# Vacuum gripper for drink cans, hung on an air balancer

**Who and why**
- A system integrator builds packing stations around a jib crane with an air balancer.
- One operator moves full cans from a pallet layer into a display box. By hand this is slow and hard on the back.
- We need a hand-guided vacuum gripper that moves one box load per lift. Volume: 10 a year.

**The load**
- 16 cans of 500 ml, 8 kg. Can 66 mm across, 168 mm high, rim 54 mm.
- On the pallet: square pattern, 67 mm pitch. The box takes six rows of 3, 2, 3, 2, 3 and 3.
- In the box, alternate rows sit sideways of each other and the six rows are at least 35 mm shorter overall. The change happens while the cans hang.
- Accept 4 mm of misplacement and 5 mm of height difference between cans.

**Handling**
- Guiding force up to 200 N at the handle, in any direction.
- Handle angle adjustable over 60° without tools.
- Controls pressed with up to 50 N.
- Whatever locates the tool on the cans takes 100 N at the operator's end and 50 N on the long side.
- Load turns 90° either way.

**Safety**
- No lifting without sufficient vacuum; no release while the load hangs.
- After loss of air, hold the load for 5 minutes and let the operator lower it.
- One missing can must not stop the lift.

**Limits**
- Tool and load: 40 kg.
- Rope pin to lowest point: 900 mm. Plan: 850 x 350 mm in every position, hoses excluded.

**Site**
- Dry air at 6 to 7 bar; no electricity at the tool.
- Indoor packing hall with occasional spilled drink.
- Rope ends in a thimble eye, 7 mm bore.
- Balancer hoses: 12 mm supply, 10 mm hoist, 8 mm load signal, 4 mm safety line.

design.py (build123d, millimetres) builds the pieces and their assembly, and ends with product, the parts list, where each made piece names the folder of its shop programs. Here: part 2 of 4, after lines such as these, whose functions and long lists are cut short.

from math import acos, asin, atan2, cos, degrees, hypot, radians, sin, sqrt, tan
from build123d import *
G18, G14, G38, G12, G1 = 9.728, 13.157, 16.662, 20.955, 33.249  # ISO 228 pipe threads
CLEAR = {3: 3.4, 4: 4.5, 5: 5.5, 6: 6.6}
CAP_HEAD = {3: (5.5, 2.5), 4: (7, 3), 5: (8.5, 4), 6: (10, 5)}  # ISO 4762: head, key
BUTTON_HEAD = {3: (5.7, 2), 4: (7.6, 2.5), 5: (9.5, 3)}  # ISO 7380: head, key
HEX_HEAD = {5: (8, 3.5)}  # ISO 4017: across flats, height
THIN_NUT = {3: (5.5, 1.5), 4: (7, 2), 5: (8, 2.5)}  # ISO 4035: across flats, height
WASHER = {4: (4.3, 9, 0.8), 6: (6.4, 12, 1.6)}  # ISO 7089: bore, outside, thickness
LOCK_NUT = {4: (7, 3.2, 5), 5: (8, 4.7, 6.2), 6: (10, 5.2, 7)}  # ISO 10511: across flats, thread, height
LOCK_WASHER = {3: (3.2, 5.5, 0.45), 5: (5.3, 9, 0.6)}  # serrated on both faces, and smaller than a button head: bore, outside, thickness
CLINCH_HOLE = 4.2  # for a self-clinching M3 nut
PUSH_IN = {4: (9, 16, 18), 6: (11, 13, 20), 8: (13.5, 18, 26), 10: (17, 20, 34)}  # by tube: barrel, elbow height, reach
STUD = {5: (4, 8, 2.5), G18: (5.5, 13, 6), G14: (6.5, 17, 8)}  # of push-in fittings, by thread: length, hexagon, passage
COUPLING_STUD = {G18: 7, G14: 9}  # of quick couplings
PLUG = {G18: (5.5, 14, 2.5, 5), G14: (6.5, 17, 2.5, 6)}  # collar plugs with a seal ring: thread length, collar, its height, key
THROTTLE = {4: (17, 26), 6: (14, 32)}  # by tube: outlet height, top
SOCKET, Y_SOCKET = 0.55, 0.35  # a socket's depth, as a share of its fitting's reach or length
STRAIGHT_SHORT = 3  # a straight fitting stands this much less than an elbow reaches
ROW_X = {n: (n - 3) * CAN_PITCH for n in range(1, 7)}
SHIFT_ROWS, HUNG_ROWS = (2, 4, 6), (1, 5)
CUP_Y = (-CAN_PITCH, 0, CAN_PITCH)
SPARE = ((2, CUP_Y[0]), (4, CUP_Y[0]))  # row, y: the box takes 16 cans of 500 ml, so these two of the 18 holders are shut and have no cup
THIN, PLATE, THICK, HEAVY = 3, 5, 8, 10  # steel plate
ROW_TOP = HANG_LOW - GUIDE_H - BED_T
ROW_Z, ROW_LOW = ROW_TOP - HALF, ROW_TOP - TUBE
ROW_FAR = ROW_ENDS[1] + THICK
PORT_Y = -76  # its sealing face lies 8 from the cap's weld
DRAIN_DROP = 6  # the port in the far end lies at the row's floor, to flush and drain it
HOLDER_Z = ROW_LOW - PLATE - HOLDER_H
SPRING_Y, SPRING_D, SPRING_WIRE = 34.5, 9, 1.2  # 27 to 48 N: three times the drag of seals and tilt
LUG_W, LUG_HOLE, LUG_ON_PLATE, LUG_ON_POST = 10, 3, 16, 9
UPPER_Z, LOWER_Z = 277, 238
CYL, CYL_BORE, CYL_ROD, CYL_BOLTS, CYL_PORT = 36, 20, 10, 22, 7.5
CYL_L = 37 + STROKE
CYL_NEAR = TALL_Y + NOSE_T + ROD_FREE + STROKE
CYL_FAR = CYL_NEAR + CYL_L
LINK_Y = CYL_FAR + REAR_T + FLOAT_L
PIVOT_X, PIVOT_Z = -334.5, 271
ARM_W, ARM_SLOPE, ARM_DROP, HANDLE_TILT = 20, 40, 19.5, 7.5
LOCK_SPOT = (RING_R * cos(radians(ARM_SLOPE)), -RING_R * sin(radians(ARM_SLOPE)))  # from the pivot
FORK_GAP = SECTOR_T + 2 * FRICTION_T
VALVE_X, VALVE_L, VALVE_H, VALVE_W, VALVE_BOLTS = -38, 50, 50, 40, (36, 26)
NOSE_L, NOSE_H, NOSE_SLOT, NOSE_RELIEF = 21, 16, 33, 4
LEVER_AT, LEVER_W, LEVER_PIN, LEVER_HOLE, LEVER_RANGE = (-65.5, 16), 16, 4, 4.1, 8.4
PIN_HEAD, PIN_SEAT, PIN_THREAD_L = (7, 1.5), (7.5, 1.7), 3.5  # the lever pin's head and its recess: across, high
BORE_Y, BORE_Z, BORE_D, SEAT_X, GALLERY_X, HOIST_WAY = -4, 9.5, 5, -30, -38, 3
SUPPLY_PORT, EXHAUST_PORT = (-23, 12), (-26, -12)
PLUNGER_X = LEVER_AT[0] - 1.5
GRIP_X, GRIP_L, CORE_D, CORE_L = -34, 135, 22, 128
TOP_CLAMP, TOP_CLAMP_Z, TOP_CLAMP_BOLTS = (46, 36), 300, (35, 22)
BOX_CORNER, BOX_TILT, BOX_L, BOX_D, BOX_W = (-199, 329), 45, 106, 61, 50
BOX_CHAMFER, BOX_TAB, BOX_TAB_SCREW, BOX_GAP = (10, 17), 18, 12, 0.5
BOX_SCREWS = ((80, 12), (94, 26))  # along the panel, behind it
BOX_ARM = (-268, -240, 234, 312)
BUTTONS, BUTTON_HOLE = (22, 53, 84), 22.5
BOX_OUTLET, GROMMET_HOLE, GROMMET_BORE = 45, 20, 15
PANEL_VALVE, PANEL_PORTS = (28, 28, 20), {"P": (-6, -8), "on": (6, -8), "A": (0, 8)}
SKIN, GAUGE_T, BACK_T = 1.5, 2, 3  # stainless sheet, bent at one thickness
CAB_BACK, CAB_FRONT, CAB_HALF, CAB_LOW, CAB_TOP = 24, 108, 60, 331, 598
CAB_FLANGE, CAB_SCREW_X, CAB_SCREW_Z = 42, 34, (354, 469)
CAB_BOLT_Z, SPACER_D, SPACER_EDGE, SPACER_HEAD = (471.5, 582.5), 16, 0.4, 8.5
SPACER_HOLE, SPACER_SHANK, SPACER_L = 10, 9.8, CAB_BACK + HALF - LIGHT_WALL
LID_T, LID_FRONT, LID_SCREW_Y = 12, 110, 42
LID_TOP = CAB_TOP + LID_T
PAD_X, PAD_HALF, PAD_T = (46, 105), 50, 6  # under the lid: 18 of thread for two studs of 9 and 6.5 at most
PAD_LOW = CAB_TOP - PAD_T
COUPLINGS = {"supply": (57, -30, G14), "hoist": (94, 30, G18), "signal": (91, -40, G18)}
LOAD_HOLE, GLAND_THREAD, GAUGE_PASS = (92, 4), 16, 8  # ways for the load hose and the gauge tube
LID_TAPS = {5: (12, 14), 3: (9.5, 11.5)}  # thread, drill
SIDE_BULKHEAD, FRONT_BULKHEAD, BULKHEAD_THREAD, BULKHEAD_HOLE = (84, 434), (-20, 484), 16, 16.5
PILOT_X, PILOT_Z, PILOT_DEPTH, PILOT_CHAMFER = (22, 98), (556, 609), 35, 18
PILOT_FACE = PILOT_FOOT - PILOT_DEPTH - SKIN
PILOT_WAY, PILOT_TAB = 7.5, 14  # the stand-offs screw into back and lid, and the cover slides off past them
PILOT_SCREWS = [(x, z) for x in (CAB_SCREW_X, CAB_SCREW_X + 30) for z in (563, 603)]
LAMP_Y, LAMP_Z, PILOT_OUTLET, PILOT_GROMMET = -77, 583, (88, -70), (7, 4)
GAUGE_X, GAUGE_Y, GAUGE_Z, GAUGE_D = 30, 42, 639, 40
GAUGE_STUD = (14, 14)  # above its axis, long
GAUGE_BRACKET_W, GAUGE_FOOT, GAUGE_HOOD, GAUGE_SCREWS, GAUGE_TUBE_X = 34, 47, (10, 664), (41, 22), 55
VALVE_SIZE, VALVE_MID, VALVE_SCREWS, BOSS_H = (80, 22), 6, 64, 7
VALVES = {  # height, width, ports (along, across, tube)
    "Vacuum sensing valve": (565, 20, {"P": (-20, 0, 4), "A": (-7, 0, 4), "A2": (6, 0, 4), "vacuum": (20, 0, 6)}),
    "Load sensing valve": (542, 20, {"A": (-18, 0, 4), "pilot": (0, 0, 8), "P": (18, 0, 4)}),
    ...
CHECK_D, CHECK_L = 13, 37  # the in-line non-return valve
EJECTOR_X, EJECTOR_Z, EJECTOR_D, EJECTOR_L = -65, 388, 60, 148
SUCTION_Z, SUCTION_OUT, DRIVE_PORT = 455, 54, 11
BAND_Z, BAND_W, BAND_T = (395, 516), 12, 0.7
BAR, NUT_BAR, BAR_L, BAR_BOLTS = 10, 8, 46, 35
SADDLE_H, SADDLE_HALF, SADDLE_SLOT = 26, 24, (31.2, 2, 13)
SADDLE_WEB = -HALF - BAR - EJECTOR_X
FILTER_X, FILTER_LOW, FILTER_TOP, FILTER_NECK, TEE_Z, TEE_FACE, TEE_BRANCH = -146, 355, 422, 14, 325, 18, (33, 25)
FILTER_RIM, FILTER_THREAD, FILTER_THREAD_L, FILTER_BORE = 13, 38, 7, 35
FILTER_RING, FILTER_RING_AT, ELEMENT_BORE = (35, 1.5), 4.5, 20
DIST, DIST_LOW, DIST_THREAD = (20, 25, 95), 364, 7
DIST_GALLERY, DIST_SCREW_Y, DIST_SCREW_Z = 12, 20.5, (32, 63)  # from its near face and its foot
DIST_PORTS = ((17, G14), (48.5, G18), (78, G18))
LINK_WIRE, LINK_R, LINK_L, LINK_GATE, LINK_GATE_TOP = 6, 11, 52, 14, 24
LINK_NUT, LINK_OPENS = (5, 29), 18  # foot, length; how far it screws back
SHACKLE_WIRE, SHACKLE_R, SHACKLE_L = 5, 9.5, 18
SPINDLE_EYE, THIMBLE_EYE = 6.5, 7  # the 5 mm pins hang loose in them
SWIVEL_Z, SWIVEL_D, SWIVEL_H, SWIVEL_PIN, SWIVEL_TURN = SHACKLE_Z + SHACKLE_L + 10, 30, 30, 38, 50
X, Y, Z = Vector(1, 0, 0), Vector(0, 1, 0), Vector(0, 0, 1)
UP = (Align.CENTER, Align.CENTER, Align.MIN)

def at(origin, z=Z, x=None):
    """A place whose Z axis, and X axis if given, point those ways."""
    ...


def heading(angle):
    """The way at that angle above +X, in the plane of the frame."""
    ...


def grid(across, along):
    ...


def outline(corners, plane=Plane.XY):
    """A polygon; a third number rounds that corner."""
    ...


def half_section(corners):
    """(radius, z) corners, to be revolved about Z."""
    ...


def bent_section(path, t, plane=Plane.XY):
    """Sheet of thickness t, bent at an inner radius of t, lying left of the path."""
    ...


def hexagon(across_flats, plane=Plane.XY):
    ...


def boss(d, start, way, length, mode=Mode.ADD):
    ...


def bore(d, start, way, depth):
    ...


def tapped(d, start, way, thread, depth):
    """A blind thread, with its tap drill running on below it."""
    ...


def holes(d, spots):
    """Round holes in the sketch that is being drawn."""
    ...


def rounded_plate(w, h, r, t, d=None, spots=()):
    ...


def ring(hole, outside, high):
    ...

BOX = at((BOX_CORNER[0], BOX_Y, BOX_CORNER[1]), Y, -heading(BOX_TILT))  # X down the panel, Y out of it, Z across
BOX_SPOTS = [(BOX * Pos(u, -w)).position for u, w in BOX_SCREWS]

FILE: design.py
def make_top_clamp():
    return rounded_plate(*TOP_CLAMP, 5, PLATE, CLEAR[4], grid(*TOP_CLAMP_BOLTS))


def make_box_clamp():
    return rounded_plate(*TOP_CLAMP, 5, THICK, 4, grid(*TOP_CLAMP_BOLTS))


def make_box_arm():
    left, right, low, top = BOX_ARM
    with BuildPart() as arm:
        with BuildSketch():
            add(outline([(0, 0, 4), (right - left, 0, 4), (right - left, 44, 4), (22, 50, 4), (22, top - low, 2), (0, top - low, 2)]))
            holes(CLEAR[5], [(p.X - left, p.Z - low) for p in BOX_SPOTS])
        extrude(amount=PLATE)
    return arm.part


def box_rim(inset):
    """The box's outline from the panel's upper end round the back to its lower end."""
    u, w = BOX_CHAMFER
    return [(inset, -2 * SKIN), (inset, w - BOX_D), (u, inset - BOX_D), (BOX_L - u, inset - BOX_D), (BOX_L - inset, w - BOX_D), (BOX_L - inset, -2 * SKIN)]


def make_box_shell():
    """The button panel with both cheeks and two tabs for the back."""
    edge, bend = SKIN + BOX_GAP, 2 * SKIN
    with BuildPart() as shell:
        tabs = [(BOX_L - edge, -BOX_TAB), (BOX_L - edge, 0), (edge, 0), (edge, -BOX_TAB)]
        extrude(bent_section(tabs, SKIN, Plane.XY.offset(bend)), amount=BOX_W - 2 * bend, dir=Z)
        cheeks = [(-2 * bend, 0), (0, 0), (0, BOX_W), (-2 * bend, BOX_W)]
        extrude(bent_section(cheeks, SKIN, Plane.YZ.offset(edge + bend)), amount=BOX_L - 2 * (edge + bend), dir=X)
        for z in (0, BOX_W - SKIN):
            extrude(outline(box_rim(0), Plane.XY.offset(z)), amount=SKIN, dir=Z)
        for u in BUTTONS:
            bore(BUTTON_HOLE, (u, 0, BOX_W / 2), -Y, SKIN)
        for u, w in BOX_SCREWS:
            bore(CLEAR[5], (u, -w, 0), Z, SKIN)
        for u, way in ((edge, X), (BOX_L - edge, -X)):
            bore(CLINCH_HOLE, (u, -BOX_TAB_SCREW, BOX_W / 2), way, SKIN)
    return shell.part


def make_box_back():
    edge = SKIN + BOX_GAP
    with BuildPart() as back:
        extrude(bent_section(box_rim(BOX_GAP), SKIN, Plane.XY.offset(edge)), amount=BOX_W - 2 * edge, dir=Z)
        bore(CLEAR[3], (0, -BOX_TAB_SCREW, BOX_W / 2), X, BOX_L)
        bore(GROMMET_HOLE, (BOX_OUTLET, -BOX_D, BOX_W / 2), Y, edge)
    return back.part


def make_panel_valve():
    """Screws onto a button's M22 neck from behind the panel"""
    w, h, depth = PANEL_VALVE
    with BuildPart() as valve:
        Box(w, h, depth, align=UP)
        bore(22, (0, 0, 0), Z, 9)
        for x, y in PANEL_PORTS.values():
            boss(8.5, (x, y, depth), Z, 2)
            bore(4.1, (x, y, depth + 2), -Z, 9)
    return valve.part


def make_push_button():
    with BuildPart() as button:
        revolve(half_section([(0, -9), (11, -9), (11, 0), (14.5, 0), (14.5, 10, 1.5), (11.5, 10), (11.5, 13, 1.5), (0, 13)]))
    return button.part


def make_selector():
    with BuildPart() as knob:
        revolve(half_section([(0, -9), (11, -9), (11, 0), (14.5, 0), (14.5, 10, 1.5), (10.5, 10), (10.5, 16), (0, 16)]))
        extrude(outline([(-10, 15), (10, 15), (9, 35, 2), (-9, 35, 2)], Plane.XZ), amount=4, both=True)
    return knob.part


def make_grommet(hole, way):
    r, lip = hole / 2, hole / 10
    with BuildPart() as grommet:
        revolve(half_section([(way / 2, -2), (r + 2, -2), (r + 2, 0), (r, 0), (r, SKIN), (r + lip, SKIN), (r + lip, SKIN + 2), (way / 2, SKIN + 2)]))
    return grommet.part


# ================================================================ cabinet
DIST_AT = Vector(CAB_BACK - DIST[0] / 2, -CAB_HALF, DIST_LOW)
VALVE_SPOTS = [(VALVE_MID + s * VALVE_SCREWS / 2, z) for z, _, _ in VALVES.values() for s in (-1, 1)]
GAUGE_SPOTS = [(GAUGE_SCREWS[0], GAUGE_Y + s * GAUGE_SCREWS[1] / 2) for s in (-1, 1)]


def make_cabinet_back():
    """Carries the valves, the lid and the distributor; its flanges take the cover."""
    half = CAB_HALF - SKIN
    flat = half - 2 * BACK_T
    with BuildPart() as back:
        path = [(CAB_FLANGE, half), (CAB_BACK, half), (CAB_BACK, -half), (CAB_FLANGE, -half)]
        extrude(bent_section(path, BACK_T, Plane.XY.offset(CAB_LOW)), amount=CAB_TOP - CAB_LOW, dir=Z)
        ear = [(2 - flat, CAB_TOP), (flat - 2, CAB_TOP), (flat - 2, LID_TOP, 3), (2 - flat, LID_TOP, 3)]
        extrude(outline(ear, Plane.YZ.offset(CAB_BACK)), amount=BACK_T, dir=X)
        for y, z in [(0, z) for z in CAB_BOLT_Z] + [(s * LID_SCREW_Y, CAB_TOP + LID_T / 2) for s in (-1, 1)]:
            bore(CLEAR[5], (CAB_BACK, y, z), X, BACK_T)
        for y, z in VALVE_SPOTS:
            bore(3, (CAB_BACK, y, z), X, BACK_T)
        for z in DIST_SCREW_Z:
            bore(CLEAR[4], (CAB_BACK, DIST_SCREW_Y - CAB_HALF, DIST_LOW + z), X, BACK_T)
        for z in CAB_SCREW_Z:
            bore(3, (CAB_SCREW_X, -CAB_HALF, z), Y, 2 * CAB_HALF)
        (x, z), w = PILOT_SCREWS[2], PILOT_TAB / 2
        extrude(outline([(CAB_FLANGE, z - w), (x + w, z - w, 3), (x + w, z + w, 3), (CAB_FLANGE, z + w)], Plane.XZ.offset(half)), amount=BACK_T, dir=Y)
        for x, z in PILOT_SCREWS[::2]:
            bore(3, (x, -half, z), Y, BACK_T)
    return back.part


def make_cabinet_cover():
    with BuildPart() as cover:
        path = [(CAB_BACK, -CAB_HALF), (CAB_FRONT, -CAB_HALF), (CAB_FRONT, CAB_HALF), (CAB_BACK, CAB_HALF)]
        extrude(bent_section(path, SKIN, Plane.XY.offset(CAB_LOW)), amount=CAB_TOP - CAB_LOW, dir=Z)
        for z in CAB_SCREW_Z:
            bore(CLEAR[3], (CAB_SCREW_X, -CAB_HALF, z), Y, 2 * CAB_HALF)
        x, z = PILOT_SCREWS[2]
        with BuildSketch(Plane.XZ.offset(CAB_HALF)):
            SlotCenterPoint((CAB_BACK, z), (x, z), PILOT_WAY)
        extrude(amount=SKIN, dir=Y, mode=Mode.SUBTRACT)
        bore(BULKHEAD_HOLE, (SIDE_BULKHEAD[0], -CAB_HALF, SIDE_BULKHEAD[1]), Y, SKIN)
        bore(BULKHEAD_HOLE, (CAB_FRONT, *FRONT_BULKHEAD), -X, SKIN)
    return cover.part


def make_cabinet_lid():
    """Each pipe thread takes a quick coupling from above and a push-in fitting from below."""
    back = CAB_BACK + BACK_T
    with BuildPart() as lid:
        with BuildSketch():
            add(outline([(back, -CAB_HALF), (LID_FRONT, -CAB_HALF, 4), (LID_FRONT, CAB_HALF, 4), (back, CAB_HALF)]))
            holes(4, GAUGE_SPOTS)
        extrude(amount=LID_T)
        extrude(outline([(PAD_X[0], -PAD_HALF, 4), (PAD_X[1], -PAD_HALF, 4), (PAD_X[1], PAD_HALF, 4), (PAD_X[0], PAD_HALF, 4)]), amount=PAD_T, dir=-Z)
        for x, y, d in (*COUPLINGS.values(), (GAUGE_TUBE_X, GAUGE_Y, GAUGE_PASS), (*LOAD_HOLE, GLAND_THREAD)):
            bore(d, (x, y, LID_T), -Z, LID_T + PAD_T)
        for side in (-1, 1):
            tapped(5, (back, side * LID_SCREW_Y, LID_T / 2), X, *LID_TAPS[5])
        for x, z in PILOT_SCREWS[1::2]:
            bore(PILOT_WAY, (x, -CAB_HALF, z - CAB_TOP), Y, SKIN)
            tapped(3, (x, -CAB_HALF, z - CAB_TOP), Y, *LID_TAPS[3])
    return lid.part


def make_cabinet_spacer():
    """Reaches through the mast to its other wall, so that the bolt doesn't crush the tube."""
    hole, shank, head, edge = CLEAR[5] / 2, SPACER_SHANK / 2, SPACER_D / 2, SPACER_EDGE
    with BuildPart() as spacer:
        revolve(half_section([(hole, 0), (head - edge, 0), (head, edge), (head, SPACER_HEAD - edge), (head - edge, SPACER_HEAD), (shank, SPACER_HEAD),
                              (shank, SPACER_L - edge), (shank - edge, SPACER_L), (hole, SPACER_L)]))
    return spacer.part


def make_indicator_box():
    """Stands off the cabinet's side and turns the indicator to the operator."""
    (left, right), (low, top), bend = PILOT_X, PILOT_Z, 2 * SKIN
    face, rim, knee = PILOT_FACE, -CAB_HALF - 0.5, right - PILOT_CHAMFER
    with BuildPart() as box:
        sides = [(left, rim), (left, face), (knee, face), (right, face + PILOT_CHAMFER)]
        extrude(bent_section(sides, SKIN, Plane.XY.offset(low + bend)), amount=top - low - 2 * bend, dir=Z)
        ends = [(rim, top), (face, top), (face, low), (rim, low)]
        extrude(bent_section(ends, SKIN, Plane.YZ.offset(left + bend)), amount=knee - left - bend - 2, dir=X)
        wing = [(knee - 2, face + bend), (knee + bend, face + bend), (right, face + PILOT_CHAMFER, 2), (right, rim, 2), (knee - 2, rim)]
        for z in (low, top - SKIN):
            extrude(outline(wing, Plane.XY.offset(z)), amount=SKIN, dir=Z)
        bore(BUTTON_HOLE, (left, LAMP_Y, LAMP_Z), X, SKIN)
        bore(PILOT_GROMMET[0], (*PILOT_OUTLET, low), Z, SKIN)
        for x, z in PILOT_SCREWS:
            bore(CLEAR[3], (x, face, z), Y, SKIN)
    return box.part


def make_gauge_bracket():
    hood, high = GAUGE_HOOD[0] - GAUGE_X, GAUGE_HOOD[1] - GAUGE_T - LID_TOP
    path = [(hood, high), (0, high), (0, 0), (GAUGE_FOOT - GAUGE_X, 0)]
    with BuildPart() as bracket:
        extrude(bent_section(path, GAUGE_T, Plane.XZ), amount=GAUGE_BRACKET_W / 2, both=True)
        bore(10.5, (0, 0, GAUGE_Z - LID_TOP), X, GAUGE_T)
        bore(CLEAR[3], (0, 0, GAUGE_Z - LID_TOP + GAUGE_STUD[0]), X, GAUGE_T)
        for x, y in GAUGE_SPOTS:
            bore(CLEAR[4], (x - GAUGE_X, y - GAUGE_Y, 0), Z, GAUGE_T)
    return bracket.part


def make_valve(name):
    _, width, ports = VALVES[name]
    length, height = VALVE_SIZE
    with BuildPart() as valve:
        Box(length, width, height, align=UP)
        chamfer(valve.edges().filter_by(Axis.Z), 1.5)
        for side in (-1, 1):
            bore(CLEAR[3], (side * VALVE_SCREWS / 2, 0, 0), Z, height)
        for x, y, tube in ports.values():
            boss(tube + 4.5, (x, y, height), Z, BOSS_H)
            bore(tube + 0.1, (x, y, height + BOSS_H), -Z, 14)
    return valve.part


def make_indicator():
    with BuildPart() as lamp:
        revolve(half_section([(2.05, -30), (4.5, -30), (4.5, -22), (11, -22), (11, 0), (14, 0), (14, 9, 1), (11, 9), (11, 7), (0, 7), (0, -18), (2.05, -18)]))
    return lamp.part


def make_indicator_lens():
    with BuildPart() as lens:
        revolve(half_section([(0, 7), (11, 7), (11, 16, 6.9), (0, 16)]))
    return lens.part


def make_ring_nut():
    with BuildPart() as nut:
        revolve(half_section([(11, 0), (13.5, 0), (13.5, 4), (11, 4)]))
    return nut.part


def make_gauge():
    r = GAUGE_D / 2
    with BuildPart() as gauge:
        revolve(half_section([(1.5, -10), (G18 / 2, -10), (G18 / 2, 0), (r, 0, 2), (r, 26, 1), (r - 2, 26), (r - 2, 24), (0, 24), (0, 5), (1.5, 5)]))
        boss(3, (GAUGE_STUD[0], 0, 0), -Z, GAUGE_STUD[1])
    return gauge.part


def make_stand_off():
    with BuildPart() as pillar:
        extrude(hexagon(5.5), amount=PILOT_DEPTH)
        boss(3, (0, 0, 0), -Z, 6)
        bore(3, (0, 0, PILOT_DEPTH), -Z, 8)
    return pillar.part


# ================================================================ vacuum unit
def make_distributor():
    w, deep, high = DIST
    with BuildPart() as block:
        Box(w, deep, high, align=(Align.CENTER, Align.MIN, Align.MIN))
        tapped(G18, (0, DIST_GALLERY, 0), Z, DIST_THREAD, high)
        bore(G18, (0, DIST_GALLERY, high), -Z, DIST_THREAD)
        for z, thread in DIST_PORTS:
            tapped(thread, (0, 0, z), Y, DIST_THREAD, DIST_GALLERY)
        for z in DIST_SCREW_Z:
            bore(CLEAR[4], (-w / 2, DIST_SCREW_Y, z), X, w)
    return block.part


def mast_bar(thickness, d):
    with BuildPart() as bar:
        Box(BAR_L, BAR, thickness, align=UP)
        for side in (-1, 1):
            bore(d, (side * BAR_BOLTS / 2, 0, 0), Z, thickness)
    return bar.part


def make_clamp_bar():
    return mast_bar(BAR, CLEAR[4])


def make_nut_bar():
    return mast_bar(NUT_BAR, 4)


def make_saddle():
    """The band draws the ejector, whose axis is the origin, against its two edges."""
    web, half = SADDLE_WEB, SADDLE_HALF + SKIN
    tip = sqrt((EJECTOR_D / 2) ** 2 - SADDLE_HALF**2)
    x, wide, high = SADDLE_SLOT
    with BuildPart() as saddle:
        extrude(bent_section([(tip, -half), (web, -half), (web, half), (tip, half)], SKIN), amount=SADDLE_H / 2, both=True)
        with Locations((x + wide / 2, 0, 0)):
            Box(wide, EJECTOR_D, high, mode=Mode.SUBTRACT)
        for side in (-1, 1):
            bore(CLEAR[4], (web, side * BAR_BOLTS / 2, 0), -X, SKIN)
    return saddle.part


def band_outline(grow):
    r, x, y = EJECTOR_D / 2 + grow, SADDLE_SLOT[0] + grow, SADDLE_HALF + SKIN + 1 + grow
    leaves = atan2(y, x) + acos(r / hypot(x, y))
    tx, ty = r * cos(leaves), r * sin(leaves)
    with BuildSketch() as loop:
        with BuildLine():
            ThreePointArc((tx, ty), (-r, 0), (tx, -ty))
            FilletPolyline((tx, -ty), (x, -y), (x, y), (tx, ty), radius=1 + grow)
        make_face()
    return loop.sketch


def make_band():
    with BuildPart() as band:
        extrude(band_outline(BAND_T), amount=BAND_W / 2, both=True)
        extrude(band_outline(0), amount=BAND_W / 2, both=True, mode=Mode.SUBTRACT)
    return band.part


def make_band_screw():
    """The worm and its housing, on the far side"""
    with BuildPart() as worm:
        extrude(outline([(0, -5), (9, -5, 4), (9, 5, 4), (0, 5)], Plane.YZ), amount=8, both=True)
        extrude(hexagon(7, Plane((8, 5, 0), z_dir=X)), amount=5)
    return worm.part


def make_ejector():
    r, port = EJECTOR_D / 2, SUCTION_Z - EJECTOR_Z
    with BuildPart() as ejector:
        revolve(half_section([(0, 0), (r, 0, 1), (r, EJECTOR_L, 1), (0, EJECTOR_L)]))
        boss(34, (0, 0, port), -X, SUCTION_OUT)
        fillet([e for e in ejector.edges() if e.geom_type == GeomType.BSPLINE], 5)
        bore(G1, (0, 0, EJECTOR_L), -Z, 14)
        bore(G18, (DRIVE_PORT, 0, 0), Z, 8)
        bore(6, (DRIVE_PORT, 0, 0), Z, EJECTOR_L)  # the multistage nozzle's way
        bore(G12, (-SUCTION_OUT, 0, port), X, 14)
        bore(12, (-SUCTION_OUT, 0, port), X, SUCTION_OUT + DRIVE_PORT)
    return ejector.part


def make_silencer():
    with BuildPart() as silencer:
        revolve(half_section([(12, -12), (G1 / 2, -12), (G1 / 2, 0), (19, 0), (19, 5), (27.5, 5, 1), (27.5, 116, 2), (20, 120), (12, 120)]))
        boss(25, (0, 0, 117), Z, 3)
        with PolarLocations(8, 6):
            Hole(1.5)
    return silencer.part


def make_filter_elbow():
    """G1/2 into the ejector along +X, G3/8 down into the filter."""
    reach, drop = EJECTOR_X - SUCTION_OUT - FILTER_X, SUCTION_Z - FILTER_TOP - FILTER_NECK
    with BuildPart() as elbow:
        extrude(outline([(-9, -9), (9, -9), (9, 9), (-9, 9, 7)], Plane.XZ), amount=9, both=True)
        boss(17.5, (0, 0, 0), X, reach)
        extrude(hexagon(26, Plane.YZ.offset(reach - 8)), amount=8)
        boss(G12, (reach, 0, 0), X, 11)
        boss(17.5, (0, 0, 0), -Z, drop)
        boss(G38, (0, 0, -drop), -Z, 9)
        bore(11, (-3, 0, 0), X, reach + 14)
        bore(11, (0, 0, 3), -Z, drop + 12)
    return elbow.part


def filter_end():
    """What both ends have: hexagon with G3/8, a groove for the seal, the thread into the bowl, and a spigot for the element."""
    r, spigot, cord = FILTER_THREAD / 2, ELEMENT_BORE / 2 - 0.1, FILTER_RING[1]
    root, top, low = r - 0.8 * cord, 0.7 * cord - FILTER_RING_AT, -0.7 * cord - FILTER_RING_AT
    revolve(half_section([(0, -FILTER_RIM - 2), (spigot, -FILTER_RIM - 2), (spigot, -FILTER_RIM), (r, -FILTER_RIM), (r, low), (root, low), (root, top), (r, top),
                          (r, -1), (11, -1), (11, 1), (0, 1)]))
    extrude(hexagon(22), amount=FILTER_NECK)
    bore(G38, (0, 0, FILTER_NECK), -Z, 11)


def make_filter_outlet():
    """Draws from the inside of the element."""
    with BuildPart() as end:
        filter_end()
        bore(12, (0, 0, FILTER_NECK), -Z, FILTER_NECK + FILTER_RIM + 2)
    return end.part


def make_filter_inlet():
    """Shuts the element's lower end; eight slanted ways lead the air to the outside of the pleats"""
    with BuildPart() as end:
        filter_end()
        bore(12, (0, 0, FILTER_NECK), -Z, FILTER_NECK + 4)
        for k in range(8):
            mouth = Vector(15, 0, -FILTER_RIM).rotate(Axis.Z, 45 * k)
            bore(4, mouth * 0.2, mouth, mouth.length)
    return end.part


def make_filter_bowl():
    """Both ends screw into its thickened rims, and unscrew to change the element."""
    h, rim, seat, wall = FILTER_TOP - FILTER_LOW, FILTER_RIM, FILTER_THREAD / 2, FILTER_BORE / 2
    with BuildPart() as bowl:
        revolve(half_section([(seat, 0), (22, 0, 1), (22, rim - 1), (20.8, rim), (20.8, h - rim), (22, h - rim + 1), (22, h, 1), (seat, h),
                              (seat, h - rim), (wall, h - rim), (wall, rim), (seat, rim)]))
    return bowl.part


def make_filter_element():
    pleats = [((15.5, 12)[k % 2] * cos(radians(10 * k)), (15.5, 12)[k % 2] * sin(radians(10 * k))) for k in range(36)]
    with BuildPart() as element:
        with BuildSketch():
            Polygon(*pleats, align=None)
            holes(ELEMENT_BORE, [(0, 0)])
        extrude(amount=FILTER_TOP - FILTER_LOW - 2 * FILTER_RIM)
    return element.part


def make_filter_tee():
    """G3/8 up into the filter, G1/4 for the main tube, and a push-in branch for the blow-off air."""
    up = FILTER_LOW - FILTER_NECK - TEE_Z
    with BuildPart() as tee:
        boss(24, (0, -TEE_FACE, 0), Y, TEE_FACE + 12)
        boss(19, (0, 0, 0), Z, up)
        boss(G38, (0, 0, up), Z, 9)
        socket(6, Vector(0, 3, 0), heading(TEE_BRANCH[1]), TEE_BRANCH[0])
        bore(11, (0, 0, -4), Z, up + 13)
        bore(G14, (0, -TEE_FACE, 0), Y, 8)
        bore(9, (0, -TEE_FACE, 0), Y, TEE_FACE)
    return tee.part

# ================================================================ push-in fittings and couplings
def socket(tube, root, way, reach):
    """A barrel with its release collar, bored for the tube."""
    barrel, root = PUSH_IN[tube][0], Vector(root)
    boss(barrel - 2.5, root, way, reach)
    boss(barrel, root + way * (reach * 0.4), way, reach * 0.6 - 2.8)
    boss(barrel + 0.5, root + way * (reach - 1.8), way, 1.8)
    bore(tube + 0.1, root + way * reach, -way, reach * SOCKET)
    bore(tube - 2, root, way, reach)


def stud(thread, high):
    """Thread below z = 0, hexagon above it."""
    length, across, _ = STUD[thread]
    boss(thread, (0, 0, 0), -Z, length)
    extrude(hexagon(across), amount=high)


def make_straight(thread, tube):
    with BuildPart() as fitting:
        stud(thread, 7)
        socket(tube, (0, 0, 0), Z, PUSH_IN[tube][2] - STRAIGHT_SHORT)
        bore(tube - 2, (0, 0, 0), -Z, STUD[thread][0])
    return fitting.part


def make_elbow(thread, tube, run=False):
    barrel, high, reach = PUSH_IN[tube]
    with BuildPart() as elbow:
        stud(thread, high / 3)
        boss(barrel - 3.5, (0, 0, 0), Z, high)
        with Locations((0, 0, high)):
            add(knuckle(barrel - 1.5))
        socket(tube, (0, 0, high), X, reach)
        if run:
            socket(tube, (0, 0, high), Z, reach)
        bore(STUD[thread][2], (0, 0, high + 1), -Z, high + 1 + STUD[thread][0])
    return elbow.part


def knuckle(size):
    with BuildPart() as corner:
        Box(size, size, size)
        fillet(corner.edges(), size / 4)
    return corner.part


def make_throttle(thread, tube):
    """A banjo with a needle that meters the exhaust."""
    d, (high, top) = PUSH_IN[tube][0] + 1, THROTTLE[tube]
    with BuildPart() as throttle:
        boss(thread, (0, 0, 0), -Z, STUD[thread][0])
        revolve(half_section([(0, 0), (d / 2, 0), (d / 2, top - 4, 1), (3.2, top - 4), (3.2, top - 2.5), (3.8, top - 2.5), (3.8, top, 0.6), (0, top)]))
        socket(tube, (0, 0, high), X, PUSH_IN[tube][2])
        bore(STUD[thread][2], (0, 0, high + 1), -Z, high + 1 + STUD[thread][0])
    return throttle.part


def make_exhaust_needle():
    with BuildPart() as needle:
        stud(5, 20)
        revolve(half_section([(0, 20), (4.5, 20), (4.5, 26), (2, 29), (2, 36), (2.8, 36), (2.8, 42), (0, 42)]))
        bore(2.5, (0, 0, -4), Z, 28)
        bore(2, (0, -5, 23), Y, 10)
    return needle.part


def make_stem_elbow():
    """Its stem plugs into another fitting's socket."""
    with BuildPart() as elbow:
        boss(8.1, (0, 0, -13), Z, 21)
        with Locations((0, 0, 8)):
            add(knuckle(12))
        socket(8, (0, 0, 8), X, 22)
        bore(6, (0, 0, -13), Z, 22)
    return elbow.part


def make_bulkhead_elbow():
    with BuildPart() as elbow:
        boss(BULKHEAD_THREAD, (0, 0, 0), -Z, 10)
        extrude(hexagon(19), amount=3)
        boss(11, (0, 0, 0), Z, 11)
        with Locations((0, 0, 11)):
            add(knuckle(13))
        socket(8, (0, 0, 11), X, 20)
        bore(6, (0, 0, -10), Z, 22)
        bore(8.1, (0, 0, -10), Z, 11)
    return elbow.part


def make_bulkhead_nut():
    with BuildPart() as nut:
        extrude(hexagon(19), amount=4)
        bore(BULKHEAD_THREAD, (0, 0, 0), Z, 4)
    return nut.part


def make_gauge_elbow():
    reach = GAUGE_TUBE_X - GAUGE_X - GAUGE_T
    with BuildPart() as elbow:
        extrude(hexagon(14), amount=11)
        boss(8, (0, 0, 0), Z, reach)
        with Locations((0, 0, reach)):
            add(knuckle(10))
        socket(6, (0, 0, reach), X, PUSH_IN[6][2])
        bore(G18, (0, 0, 0), Z, 9.5)
        bore(4, (0, 0, 0), Z, reach + 1)
    return elbow.part


def y_size(tube):
    """Length of a Y piece, and half the distance between its twin sockets."""
    return 3.5 * tube + 14, tube / 2 + 2.5


def make_y_piece(tube):
    """The single socket looks along -Z from z = 0, the twin ones along +Z."""
    (length, apart), barrel = y_size(tube), PUSH_IN[tube][0]
    with BuildPart() as piece:
        boss(barrel, (0, 0, 0), Z, length * 0.4)
        with BuildSketch(Plane.XY.offset(length * 0.55)):
            SlotCenterToCenter(2 * apart, barrel)
        extrude(amount=length * 0.45)
        extrude(outline([(-barrel / 2, length * 0.38), (barrel / 2, length * 0.38), (apart + barrel / 3, length * 0.56), (-apart - barrel / 3, length * 0.56)], Plane.XZ),
                amount=barrel / 2 - 0.5, both=True)
        bore(tube + 0.1, (0, 0, 0), Z, length * Y_SOCKET)
        for side in (-1, 1):
            bore(tube + 0.1, (side * apart, 0, length), -Z, length * Y_SOCKET)
            bore(tube - 2, (0, 0, length * 0.3), Vector(side * apart, 0, length * 0.4), length * 0.45)
    return piece.part


def make_plug(thread):
    """Seals with a ring under its collar."""
    length, collar, high, key = PLUG[thread]
    with BuildPart() as plug:
        revolve(half_section([(0, -length), (thread / 2, -length), (thread / 2, 0), (collar / 2, 0), (collar / 2, high, 0.5), (0, high)]))
        extrude(hexagon(key, Plane.XY.offset(high)), amount=-4.5, mode=Mode.SUBTRACT)
    return plug.part


def make_non_return_valve():
    """Push-in at both ends; air passes toward +Z only. Its poppet is left out"""
    with BuildPart() as valve:
        boss(CHECK_D, (0, 0, CHECK_L * 0.25), Z, CHECK_L / 2)
        for way in (Z, -Z):
            socket(6, (0, 0, CHECK_L / 2), way, CHECK_L / 2)
    return valve.part


COUPLING_SIZES = {"supply": (12, 22, 26, 35, 118), "hoist": (10, 17, 20, 36, 112), "signal": (4, 14, 17.5, 7, 61)}  # hose, hexagon, sleeve, its foot, top


def make_coupling(which):
    """Plug and socket of a quick coupling, with two knurled rings on the sleeve."""
    hose_d, across, sleeve, foot, top = COUPLING_SIZES[which]
    thread, r, neck, step = COUPLINGS[which][2], sleeve / 2, hose_d / 2 + 3.3, (top - foot) / 13
    rings = [(r - 0.6 * (k % 2 == 0), foot + step * z) for k in range(5) for z in ((0, 1), (1, 2.2), (2.2, 3.8), (3.8, 5), (5, 6))[k]]
    with BuildPart() as coupling:
        boss(thread, (0, 0, 0), -Z, COUPLING_STUD[thread])
        revolve(half_section([(0, 0), (across / 2 - 1.5, 0), (across / 2 - 1.5, foot), *rings, (r - 1.5, foot + 6 * step), (r - 1.5, foot + 6.5 * step),
                              (r - 0.3, foot + 6.5 * step), (r - 0.3, foot + 10 * step), (neck, foot + 10.4 * step), (neck, top - 4),
                              (neck - 1.5, top - 4), (neck - 1.5, top - 2.5), (neck, top - 2.5), (neck, top), (0, top)]))
        extrude(hexagon(across, Plane.XY.offset(foot * 0.25)), amount=foot * 0.52)
        extrude(hexagon(sleeve - 1.5, Plane.XY.offset(foot + 7.5 * step)), amount=2.5 * step)
        bore(hose_d + 0.1, (0, 0, top), -Z, 14)
        bore(min(hose_d - 1.5, STUD[thread][2]), (0, 0, top), -Z, top + COUPLING_STUD[thread])
    return coupling.part


def make_blanking_plug(tube):
    """Closes a spare socket."""
    r, stem = tube / 2 + 0.05, 1.5 * tube + 2
    with BuildPart() as blank:
        revolve(half_section([(0, -stem), (r, -stem), (r, stem + 1), (r + 1, stem + 1), (r + 1, stem + 3), (0, stem + 3)]))
    return blank.part


def make_gland():
    """Grips the load hose under the lid"""
    with BuildPart() as gland:
        boss(GLAND_THREAD, (0, 0, 0), -Z, 8)
        extrude(hexagon(19), amount=3.5)
        revolve(half_section([(0, 0), (7.6, 0), (7.6, 5.5), (10.6, 5.5), (10.6, 19.5), (7.6, 25), (0, 25)]))
        bore(8, (0, 0, -8), Z, 33)
    return gland.part


# ================================================================ hanging gear
def bent_wire(d, path):
    with BuildPart() as wire:
        with BuildSketch(Plane(path @ 0, z_dir=path % 0)):
            Circle(d / 2)
        sweep(path=path)
    return wire.part


def make_screw_link():
    r, gate = LINK_R, LINK_GATE_TOP
    with BuildLine(Plane.YZ) as path:
        Line((-r, gate - LINK_GATE), (-r, 0))
        ThreePointArc((-r, 0), (0, -r), (r, 0))
        Line((r, 0), (r, LINK_L))
        ThreePointArc((r, LINK_L), (0, LINK_L + r), (-r, LINK_L))
        Line((-r, LINK_L), (-r, gate))
    return bent_wire(LINK_WIRE, path.wire())


def make_link_nut():
    length = LINK_NUT[1]
    with BuildPart() as nut:
        extrude(hexagon(11), amount=length)
        revolve(half_section([(0, 0), (4, 0), (6.5, 3), (6.5, length - 3), (4, length), (0, length)]), mode=Mode.INTERSECT)
        bore(LINK_WIRE, (0, 0, 0), Z, length)
    return nut.part


def make_shackle():
    r = SHACKLE_R
    with BuildLine(Plane.XZ) as path:
        Line((-r, SHACKLE_L - 3), (-r, 0))
        ThreePointArc((-r, 0), (0, -r), (r, 0))
        Line((r, 0), (r, SHACKLE_L - 3))
    with BuildPart() as shackle:
        add(bent_wire(SHACKLE_WIRE, path.wire()))
        for side, d in ((-1, 5.2), (1, 5)):
            boss(11, (side * r - 2.6, 0, SHACKLE_L), X, 5.2)
            bore(d, (side * r - 2.6, 0, SHACKLE_L), X, 5.2)
    return shackle.part


def make_shackle_pin(length):
    with BuildPart() as pin:
        revolve(half_section([(0, -length), (2.5, -length), (2.5, 0), (4, 0), (4, 3.5, 1.5), (0, 3.5)]))
    return pin.part


def make_swivel_spindle():
    with BuildPart() as spindle:
        revolve(half_section([(0, -19), (6.7, -19, 4), (6.7, 12), (11, 12), (11, 19), (0, 19)]))
        bore(SPINDLE_EYE, (-8, 0, (SPINDLE_EYE - 5) / 2 - 10), X, 16)
    return spindle.part


def make_swivel_housing():
    r = SWIVEL_D / 2
    with BuildPart() as housing:
        revolve(half_section([(6.75, 0), (r, 0, 1.5), (r, SWIVEL_H, 1.5), (0, SWIVEL_H), (0, 19.1), (11.05, 19.1), (11.05, 12), (6.75, 12)]))
        for x, d in ((-9, 5.2), (4, 5)):
            extrude(outline([(-8, SWIVEL_H), (8, SWIVEL_H), (6, SWIVEL_PIN + 6, 5), (-6, SWIVEL_PIN + 6, 5)], Plane.YZ.offset(x)), amount=5, dir=X)
            bore(d, (x, 0, SWIVEL_PIN), X, 5)
    return housing.part


def make_rope_end():
    """The balancer's coated rope, ending in a thimble eye."""
    with BuildPart() as rope:
        with BuildSketch(Plane.YZ):
            add(outline([(-3, 24), (-10, -7.5, 7), (10, -7.5, 7), (3, 24)]))
            holes(THIMBLE_EYE, [(0, (THIMBLE_EYE - 5) / 2)])
        extrude(amount=3.5, both=True)
        boss(7.6, (0, 0, 20), Z, 10)
        boss(6, (0, 0, 20), Z, 38)
    return rope.part


# ================================================================ fasteners
def make_cap_screw(d, length):
    head, key = CAP_HEAD[d]
    with BuildPart() as screw:
        revolve(half_section([(0, -length), (0.39 * d, -length), (d / 2, 0.12 * d - length), (d / 2, 0), (head / 2, 0), (head / 2, 0.9 * d), (0.45 * head, d), (0, d)]))
        extrude(hexagon(key, Plane.XY.offset(0.45 * d)), amount=d, mode=Mode.SUBTRACT)
    return screw.part


def make_button_screw(d, length):
    head, key = BUTTON_HEAD[d]
    with BuildPart() as screw:
        revolve(half_section([(0, -length), (0.39 * d, -length), (d / 2, 0.12 * d - length), (d / 2, 0), (head / 2, 0), (head / 2, 0.08 * d),
                              (0.45 * head, 0.22 * d), (0.2 * head, 0.55 * d), (0, 0.55 * d)]))
        extrude(hexagon(key, Plane.XY.offset(0.18 * d)), amount=d, mode=Mode.SUBTRACT)
    return screw.part


def make_hex_screw(d, length):
    across, high = HEX_HEAD[d]
    with BuildPart() as screw:
        revolve(half_section([(0, -length), (0.39 * d, -length), (d / 2, 0.12 * d - length), (d / 2, 0), (0, 0)]))
        extrude(hexagon(across), amount=high)
    return screw.part


def make_washer(d):
    return ring(*WASHER[d])


def make_lock_washer(d):
    return ring(*LOCK_WASHER[d])


def make_lock_nut(d):
    across, thread, high = LOCK_NUT[d]
    with BuildPart() as nut:
        extrude(hexagon(across), amount=thread)
        boss(0.9 * across, (0, 0, 0), Z, high)
        bore(d, (0, 0, 0), Z, high)
    return nut.part


def make_thin_nut(d):
    across, high = THIN_NUT[d]
    with BuildPart() as nut:
        extrude(hexagon(across), amount=high)
        bore(d, (0, 0, 0), Z, high)
    return nut.part


def make_clinch_nut():
    with BuildPart() as nut:
        revolve(half_section([(1.5, -0.9), (CLINCH_HOLE / 2, -0.9), (CLINCH_HOLE / 2, 0), (3.15, 0), (3.15, 1.5), (1.5, 1.5)]))
    return nut.part


LEVER_PIN_L = (VALVE_W + NOSE_SLOT) / 2 - PIN_HEAD[1]


def make_lever_pin():
    """A low-head shoulder screw; its shoulder, at z = 0, draws up on the nose's far cheek."""
    r, (head, high), top = LEVER_PIN / 2, PIN_HEAD, LEVER_PIN_L
    with BuildPart() as pin:
        revolve(half_section([(0, -PIN_THREAD_L), (1.5, -PIN_THREAD_L, 0.3), (1.5, 0), (r, 0), (r, top), (head / 2, top), (head / 2, top + high, 0.3), (0, top + high)]))
        extrude(hexagon(2, Plane.XY.offset(top + high)), amount=-1.4, mode=Mode.SUBTRACT)
    return pin.part


def make_o_ring(inside, cord):
    with BuildPart() as ring:
        Torus((inside + cord) / 2, cord / 2)
    return ring.part


# ================================================================ places
def front(x, y, z):
    return at((x, y, z), -Y, X)


def edgewise(x, y, z):
    """A plate that faces along the beam, its back at x."""
    return at((x, y, z), X, Y)


HANDLE = at((PIVOT_X, 0, PIVOT_Z), -Y, heading(HANDLE_TILT))
INDEX = at((PIVOT_X + LOCK_SPOT[0], FORK_GAP / 2 + PLATE, PIVOT_Z + LOCK_SPOT[1]), Y, X)
BLOCK = HANDLE * Pos(VALVE_X, 0, 0)
LEVERS = [BLOCK * Pos(*LEVER_AT, z) for z in (0.25, -0.25 - LEVER_W)]
PLUNGERS = [BLOCK * at((PLUNGER_X, BORE_Y, z), X) for z in (BORE_Z, -BORE_Z)]
SEAL_FACE = BLOCK * at((-VALVE_L, BORE_Y, 0), -X, Y)
GRIP = BLOCK * at((GRIP_X, -VALVE_H / 2, 0), Y)
HOIST_PORT = BLOCK * at((GALLERY_X, VALVE_H / 2, 0), Y, X)
HANDLE_SUPPLY = BLOCK * at((SUPPLY_PORT[0], VALVE_H / 2, SUPPLY_PORT[1]), Y, X)
PILOT_PORT = BLOCK * at((GALLERY_X, BORE_Y, -VALVE_W / 2), -Z, Y)
SPOTS = [(n, y) for n in ROW_X for y in CUP_Y]
CUP_SPOTS = [spot for spot in SPOTS if spot not in SPARE]
HOLDERS = {(n, y): Pos(ROW_X[n], y, HOLDER_Z) for n, y in SPOTS}
UPPER = {n: at((ROW_X[n], CYL_NEAR, UPPER_Z), -Y, X) for n in SHIFT_ROWS}
LOWER = {n: at((ROW_X[n], LINK_Y, LOWER_Z), Y, Z if n == 4 else -Z) for n in SHIFT_ROWS}
CYL_PORTS = (CYL_NEAR + CYL_PORT, CYL_FAR - CYL_PORT)
LOW_PORTS = (LINK_Y - CYL_L + CYL_PORT, LINK_Y - CYL_PORT)
TOP_THROTTLES = {n: [at((ROW_X[n], y, UPPER_Z + CYL / 2), Z, way) for y, way in zip(CYL_PORTS, ways)]
                 for n, ways in ((2, (Vector(1, 0.6, 0), Vector(1, 0.5, 0))), (4, (X, X)), (6, (-X, -X)))}
SIDE_THROTTLES = {n: [at((ROW_X[n] + side * CYL / 2, y, LOWER_Z), X * side, Z) for y in LOW_PORTS] for n, side in ((2, -1), (4, 1), (6, -1))}
ROW_PORTS = {n: at((x, PORT_Y, ROW_TOP), Z, {2: Vector(1, -0.2, 0), 6: -X}.get(n, X)) for n, x in ROW_X.items()}
FAR_PORTS = {n: at((x, ROW_FAR, ROW_Z - DRAIN_DROP), Y, Z) for n, x in ROW_X.items()}
DIST_ELBOWS = [at(DIST_AT + Z * z, -Y, heading(angle)) for (z, _), angle in zip(DIST_PORTS, (170, -48, -28))]
DIST_TOP = at(DIST_AT + (0, DIST_GALLERY, DIST[2]), Z, -Y)
DIST_TEE = at(DIST_AT + (0, DIST_GALLERY, 0), -Z, Vector(0.2, -1, 0))
STEM_ELBOW = at(DIST_AT + (0, DIST_GALLERY - PUSH_IN[8][2], DIST[2] + PUSH_IN[8][1]), -Y, heading(-42))
BULKHEADS = [at((SIDE_BULKHEAD[0], -CAB_HALF, SIDE_BULKHEAD[1]), -Y, heading(195)), at((CAB_FRONT, *FRONT_BULKHEAD), X, Vector(0, 1, 0.3))]
FILTER_TEE = Pos(FILTER_X, 0, TEE_Z)
MAIN_ELBOW = at((FILTER_X, -TEE_FACE, TEE_Z), -Y, heading(55))
DRIVE_ELBOW = at((EJECTOR_X + DRIVE_PORT, 0, EJECTOR_Z), -Z, Vector(0.75, -1, 0))
ON_LID = {name: Pos(x, y, LID_TOP) for name, (x, y, _) in COUPLINGS.items()}
UNDER_LID = {name: at((x, y, PAD_LOW), -Z) for name, (x, y, _) in COUPLINGS.items()}
ON_BACK = {name: edgewise(CAB_BACK + BACK_T, VALVE_MID, z) for name, (z, _, _) in VALVES.items()}
LAMP = at((PILOT_X[0], LAMP_Y, LAMP_Z), -X)
GAUGE_ELBOW = at((GAUGE_X + GAUGE_T, GAUGE_Y, GAUGE_Z), X, -Z)
PANEL = [BOX * at((u, 0, BOX_W / 2), Y, X) for u in BUTTONS]
BEHIND_PANEL = [BOX * at((u, -SKIN, BOX_W / 2), -Y, X) for u in BUTTONS]
GROMMET = BOX * at((BOX_OUTLET, BOX_GAP - BOX_D, BOX_W / 2), Y, X)
BACK_SEATS = [BOX * at((u, -BOX_TAB_SCREW, BOX_W / 2), way) for u, way in ((BOX_GAP, -X), (BOX_L - BOX_GAP, X))]
LID_SEATS = [at((CAB_BACK, s * LID_SCREW_Y, CAB_TOP + LID_T / 2), -X) for s in (-1, 1)]
COVER_SEATS = [at((CAB_SCREW_X, s * CAB_HALF, z), Y * s) for s in (-1, 1) for z in CAB_SCREW_Z]
SWIVEL = Pos(0, 0, SWIVEL_Z) * Rot(0, 0, SWIVEL_TURN)
ROW_Y_PIECE = at((107, -52.5, 314), heading(-67), heading(23))
UPPER_Y_PIECES = [at((158, y, UPPER_Z + CYL / 2 + THROTTLE[4][0]), -X, Z) for y in CYL_PORTS]
LOWER_Y_PIECES = [at((156, y - 9, 283), heading(122), heading(32)) for y in LOW_PORTS]
CHECK_VALVE = at((66, -34, 440), -Z)
LOAD_Y_PIECE = at((82, 0, 712), -Z, Vector(0.6, 0.8, 0))


def spring_place(hooks):
    way = (hooks[1] - hooks[0]).normalized()
    return at(hooks[0] + way * ((LUG_W + SPRING_WIRE) / 2), way)


# ================================================================ tubes
def mouth(body, place, point, way):
    """Where a tube leaves a fitting, and which way."""
    spot = (place * Pos(point)).position
    return body, spot, (place * Pos(Vector(point) + way)).position - spot


def seated(end, depth):
    """A tube that carries its fitting is drawn on to the socket's floor."""
    return *end, depth


def elbow_end(body, place, tube):
    return mouth(body, place, (PUSH_IN[tube][2], 0, PUSH_IN[tube][1]), X)


def straight_end(body, place, tube):
    return mouth(body, place, (0, 0, PUSH_IN[tube][2] - STRAIGHT_SHORT), Z)


def throttle_end(n, place):
    return mouth(f"cylinders {n}", place, (PUSH_IN[4][2], 0, THROTTLE[4][0]), X)


def y_end(body, place, tube, twin=0):
    length, apart = y_size(tube)
    return seated(mouth(body, place, (twin * apart, 0, length), Z) if twin else mouth(body, place, (0, 0, 0), -Z), length * Y_SOCKET)


def port(valve, name):
    valve = next(v for v in VALVES if v.startswith(valve))
    return mouth("frame", ON_BACK[valve], (*VALVES[valve][2][name][:2], VALVE_SIZE[1] + BOSS_H), Z)


def panel_port(k, name):
    return mouth("frame", BEHIND_PANEL[k], (*PANEL_PORTS[name], PANEL_VALVE[2] + 2), Z)


def hose(d, start, via, end, finish="black plastic"):
    """From one mouth to another through points; a point lies on the frame unless it names its body."""
    floor = lambda body, spot, way, depth: (body, spot - way * depth, way)
    first = [floor(*start), start] if len(start) > 3 else [start]
    last = [(*end[:2], -end[2]), floor(*end)] if len(end) > 3 else [end]
    stops = [p if isinstance(next(iter(p)), str) else ("frame", p) for p in [*first, *via, *last]]
    spots = [Vector(s[1]) for s in stops]
    through = []
    for k, stop in enumerate(stops):
        if len(stop) > 2:
            way = Vector(stop[2]) * (-1 if k == len(stops) - 1 else 1)
        else:
            before, after = spots[k] - spots[max(k - 1, 0)], spots[min(k + 1, len(stops) - 1)] - spots[k]
            way = before * after.length**2 + after * before.length**2 if 0 < k < len(stops) - 1 else before + after
        through.append([stop[0], [round(v, 2) for v in spots[k]], [round(v, 3) for v in way.normalized()]])
    return {"d": d, "finish": finish, "through": through}


def jumper(d, start, end, reach=45):
    """A loop between two ports that look the same way."""
    span = end[1] - start[1]
    r, along = min(span.length / 2, reach), span.normalized()
    ends = [start[1] + along * r, end[1] - along * r] if span.length > 2 * r + 8 else [start[1] + span / 2]
    return hose(d, start, [("frame", p + start[2] * r, along) for p in ends], end)


def turn_down(start, r, sideways=0):
    """The end of a quarter turn from a cabinet port to straight down."""
    return "frame", start[1] + (r, sideways, -r), -Z


def beside(points, offset):
    return [Vector(p) + offset for p in points]


HANDLE_BUNDLE = [(-274, -30, 314), (-222, -29, 332), (-161, -22, 344), (-122, -24, 337), (-85, -54, 317), (-44, -80, 298),
                 (4, -86, 287), (42, -87, 293), (72, -68, 306), (84, -43, 325), (88, -32, 342)]  # it enters the cabinet 8 clear of the cover's edge
BOX_BUNDLE = [(-186, 63, 232), (-175, 50, 209), (-145, 30, 198), (-100, 23, 198), (-36, 24, 198), (4, 39, 210), (24, 46, 250), (34, 46, 300), (62, 44, 342)]
SPIRAL = [(150, 0, 838), (184, -50, 800), (195, -85, 727), (190, -55, 671), (175, 0, 654), (165, 55, 694), (170, 85, 760), (190, 55, 812),
          (211, 0, 818), (233, -55, 780), (248, -85, 711), (257, -55, 665), (257, 0, 651), (254, 55, 692), (254, 85, 758), (257, 55, 807),
          (271, 0, 818), (293, -55, 781), (319, -85, 719), (343, -55, 680), (358, 0, 671), (355, 55, 710), (337, 85, 771), (320, 55, 820),
          (327, 0, 834), (361, -55, 802)]


def supply_hoses():
    top = {name: mouth("frame", ON_LID[name], (0, 0, COUPLING_SIZES[name][4]), Z) for name in COUPLINGS}
    sleeve = lambda y, z: ("frame", Vector(SPIRAL[0]) + (0, y, z), -X)
    return [
        hose(24, ("frame", SPIRAL[0]), SPIRAL[1:-1], ("frame", SPIRAL[-1]), "#d8242c plastic"),
        hose(12, top["supply"], [(60, -29, 765), (76, -24, 803), (106, -14, 830)], sleeve(-4, 3), "#e8242c plastic"),
        hose(10, top["hoist"], [(97, 28, 765), (110, 18, 808)], sleeve(5, -4)),
        hose(8, port("Load", "pilot"), [("frame", (*LOAD_HOLE, PAD_LOW - 22), Z), ("frame", (*LOAD_HOLE, LID_TOP + 10), Z),
                                        (*y_end("frame", LOAD_Y_PIECE, 8, 1)[:2], Z), y_end("frame", LOAD_Y_PIECE, 8), (83, 2, 761), (91, 4, 804), (116, 6, 831)], sleeve(6, 5)),
        hose(4, top["signal"], [(83, -44, 704), (63, -48, 739), (52, -45, 778), (68, -35, 814), (102, -20, 832)], sleeve(-5, -6)),
    ]


def vacuum_tubes():
    branch, run = elbow_end("frame", DIST_TEE, 8), mouth("frame", DIST_TEE, (0, 0, PUSH_IN[8][1] + PUSH_IN[8][2]), Z)
    outer, inner = ([mouth("frame", p, *end) for p in BULKHEADS] for end in (((20, 0, 11), X), ((0, 0, -10), -Z)))
    row = {n: (elbow_end if n in SHIFT_ROWS else straight_end)("frame" if n == 3 else f"row {n}", ROW_PORTS[n], 8) for n in ROW_X}
    sense = port("Vacuum", "vacuum")
    return [
        hose(10, elbow_end("frame", MAIN_ELBOW, 10), [(-100, -50, 377), (-55, -70, 389)], elbow_end("frame", DIST_ELBOWS[0], 10)),
        hose(8, run, [(12, -55, 275), (7, -68, 222)], row[3]),
        hose(8, branch, [(46, -99, 322), (86, -100, 262), (117, -94, 204)], row[5]),
        hose(8, elbow_end("frame", DIST_ELBOWS[1], 8), [(58, -82, 352), (79, -88, 294), (91, -88, 236), (106, -92, 193), ("carriage 4", (134, -98, 161))], row[6]),
        hose(8, elbow_end("frame", DIST_ELBOWS[2], 8), [], outer[0]),
        hose(8, inner[0], [("frame", (84, -24, 408), -Z), (90, -42, 362)], y_end("frame", ROW_Y_PIECE, 8)),
        hose(8, y_end("frame", ROW_Y_PIECE, 8, -1), [(129, -62, 224), (114, -86, 177), ("row 4", (72, -104, 148)), ("row 2", (4, -99, 138))], row[2]),
        hose(8, y_end("frame", ROW_Y_PIECE, 8, 1), [(145, -52, 225), (142, -62, 182)], row[4]),
        hose(8, mouth("frame", STEM_ELBOW, (22, 0, 8), X), [(59, -92, 443), (97, -94, 445), (133, -75, 463), (152, -35, 472), (155, 8, 480), (138, 30, 492)], outer[1]),
        hose(8, inner[1], [("frame", (72, -16, 456), -Z), (80, 22, 380), (68, 36, 336), (36, 38, 318), (-20, 36, 322), (-66, 32, 312), (-122, -10, 306),
                           (-148, -45, 278), (-149, -64, 228)], row[1]),
        hose(6, elbow_end("row 1", FAR_PORTS[1], 6), [(-144, 112, 250), (-128, 82, 321), (-95, 55, 353), (-52, 46, 364), (-14, 46, 356), (16, 50, 326), (45, 50, 320),
                                                        (66, 50, 350), (64, 50, 520), ("frame", (GAUGE_TUBE_X, GAUGE_Y, PAD_LOW - 5), Z)],
             mouth("frame", GAUGE_ELBOW, (PUSH_IN[6][2], 0, GAUGE_TUBE_X - GAUGE_X - GAUGE_T), X)),
        hose(6, sense, [turn_down(sense, 28, 8), (86, 46, 345), (97, 66, 300), (116, 92, 260), (148, 116, 228), (184, 126, 180)], elbow_end("row 6", FAR_PORTS[6], 6)),
    ]


def cabinet_tubes():
    drive, blow, lamp = port("Ejector", "A"), port("Blow", "A"), port("Vacuum", "A")
    return [
        hose(8, straight_end("frame", UNDER_LID["supply"], 8), [(68, -32, 530), ("frame", (82, -20, 484), -Z)], port("Supply", "in")),
        jumper(8, port("Supply", "ejector"), port("Ejector", "P")),
        jumper(6, port("Supply", "lift"), port("Lift", "P")),
        jumper(6, port("Supply", "blow"), port("Blow", "P")),
        jumper(4, port("Supply", "s2"), port("Grip", "P")),
        jumper(4, port("Supply", "s1"), port("Vacuum", "P"), 44),
        jumper(4, port("Supply", "s3"), port("Upper", "P")),
        jumper(4, port("Supply", "s4"), port("Lower", "P"), 38),
        jumper(4, port("Grip", "A"), port("Ejector", "pilot"), 42),
        jumper(4, port("Grip", "B"), port("Lift", "pilot"), 16),
        jumper(4, port("Vacuum", "A2"), port("Lift", "pilot2"), 16),
        jumper(4, port("Load", "A"), port("Blow", "pilot"), 34),
        jumper(4, port("Blow", "pilot2"), port("Grip", "reset")),
        jumper(4, port("Upper", "pilot2"), port("Lower", "pilot")),
        hose(8, drive, [turn_down(drive, 36, -18), (76, -47, 385), (62, -47, 338), (32, -34, 320), (2, -30, 336), (-16, -38, 360)], elbow_end("frame", DRIVE_ELBOW, 8)),
        hose(6, blow, [turn_down(blow, 22, 6), (70, 30, 338), (42, 28, 320), (12, 27, 328), (-22, 25, 352), (-65, 20, 353)],
             mouth("frame", FILTER_TEE, Vector(0, 3, 0) + heading(TEE_BRANCH[1]) * TEE_BRANCH[0], heading(TEE_BRANCH[1]))),
        hose(4, mouth("frame", LAMP, (0, 0, -30), -Z), [("frame", (*PILOT_OUTLET, PILOT_Z[0] + 1), -Z), (99, -68, 526), (87, -66, 491), (56, -64, 450), (44, -66, 409),
                                                       (47, -66, 375), (64, -67, 336), (80, -62, 322), ("frame", (96, -50, 342), Z), ("frame", (98, -46, 490), Z), (84, -16, 552)], lamp),
    ]


def handle_tubes():
    lift, side = port("Lift", "A"), Y * 3.1
    first, merged = (("handle", (HANDLE * Pos(x, 38, 6)).position, heading(HANDLE_TILT)) for x in (-40, -8))
    inlet, outlet = (seated(mouth("frame", CHECK_VALVE, (0, 0, z), way), CHECK_L / 2 * SOCKET) for z, way in ((0, -Z), (CHECK_L, Z)))
    tubes = [
        hose(14, first, [merged, *HANDLE_BUNDLE[:-1]], ("frame", HANDLE_BUNDLE[-1])),
        hose(6, elbow_end("handle", HANDLE_SUPPLY, 6), [("handle", merged[1] - side, merged[2]), *beside(HANDLE_BUNDLE, -side)], outlet),
        hose(6, lift, [turn_down(lift, 18, -10)], inlet),
        hose(4, elbow_end("handle", PILOT_PORT, 4), [("handle", (HANDLE * Pos(-58, 38, -20)).position), ("handle", merged[1] + Z * 4, merged[2]), *beside(HANDLE_BUNDLE, Z * 4),
                                                     (98, -42, 400), (96, -40, 500)], straight_end("frame", UNDER_LID["signal"], 4)),
        hose(6, mouth("handle", HOIST_PORT, (PUSH_IN[6][2], 0, THROTTLE[6][0]), X), [("handle", merged[1] + side, merged[2]), *beside(HANDLE_BUNDLE, side), (99, -10, 420), (98, 24, 520)],
             straight_end("frame", UNDER_LID["hoist"], 6)),
        hose(12, ("frame", GROMMET.position, heading(-75)), BOX_BUNDLE[:-1], ("frame", BOX_BUNDLE[-1])),
        jumper(4, panel_port(0, "on"), panel_port(1, "on")),
        jumper(4, panel_port(1, "P"), panel_port(2, "on")),
    ]
    lines = ((panel_port(0, "P"), port("Supply", "s5")), (panel_port(0, "A"), port("Upper", "pilot")),
             (panel_port(1, "A"), port("Grip", "set")), (panel_port(2, "A"), port("Load", "P")))
    for (start, end), (dx, dy) in zip(lines, ((2, -2), (2, 2), (-2, 2), (-2, -2))):
        offset = heading(BOX_TILT) * dx + Y * dy
        rise = ("frame", end[1] + (24 + dx, 44 - end[1].Y + dy if end[1].Z < 400 else 8, -20), Z)
        tubes.append(hose(4, start, [("frame", GROMMET.position + offset, heading(-75)), *beside(BOX_BUNDLE, offset), rise], end))
    return tubes


def cylinder_tubes():
    """A draws the rods in and nests the rows, B opens them. The lower cylinders point the other way, so their near port takes B."""
    tubes = []
    for k, (line, low_line) in enumerate(("AB", "BA")):
        y, low_y, upper, lower = CYL_PORTS[k], LOW_PORTS[k], UPPER_Y_PIECES[k], LOWER_Y_PIECES[k]
        # A full turn of 17 mm radius takes up the 16 mm by which rows 4 and 6 close.
        side = (1, -1)[k]
        turn = [("cylinders 4", (x, y + side * dy, z), way) for x, dy, z, way in ((104, 5, 311, Vector(1, 0.3 * side, 0)), (121, 9, 294, -Z),
                                                                                 (106, 3, 277, Vector(-1, -0.4 * side, 0)), (91, -5, 292, Z))]
        up_twin, low_twin = port("Upper", line + "2"), port("Lower", low_line + "2")
        tubes += [
            hose(4, y_end("cylinders 6", upper, 4), [], throttle_end(6, TOP_THROTTLES[6][k])),
            hose(4, throttle_end(4, TOP_THROTTLES[4][k]), turn, y_end("cylinders 6", upper, 4, -1)),
            hose(4, port("Upper", line), [(78, y / 2, 352), ("cylinders 4", (94, y, 326))], y_end("cylinders 6", upper, 4, 1)),
            hose(4, up_twin, [turn_down(up_twin, 18, 4), (62, 28 + 6 * k, 330), (30, 26 + 6 * k, 324), (-20, 22 + 10 * k, 320)], throttle_end(2, TOP_THROTTLES[2][k])),
            hose(4, y_end("cylinders 6", lower, 4), [], throttle_end(6, SIDE_THROTTLES[6][k])),
            hose(4, y_end("cylinders 6", lower, 4, -1), [("cylinders 4", (104, low_y + 4, 304), Vector(-0.4, 0.3, -1))], throttle_end(4, SIDE_THROTTLES[4][k])),
            hose(4, port("Lower", low_line), [(76, low_y / 2 - 4, 338), ("cylinders 4", (104, low_y - 11, 324))], y_end("cylinders 6", lower, 4, 1)),
            hose(4, low_twin, [turn_down(low_twin, 14, 4), ("frame", (54, 36 + 4 * k, 321), -X), (16, 34 + 6 * k, 326), (-30, 32 + 6 * k, 342), (-71, 26 + 8 * k, 344), (-96, low_y / 2 + 18, 312)],
                 throttle_end(2, SIDE_THROTTLES[2][k])),
        ]
    return tubes


# ================================================================ order of assembly
def copies(name, first=1, last=None):
    return [f"{name}-{k}" for k in range(first, (last or first) + 1)]


def nth(name, k, each):
    """The k-th set (from 1) of so many copies."""
    return copies(name, (k - 1) * each + 1, k * each)
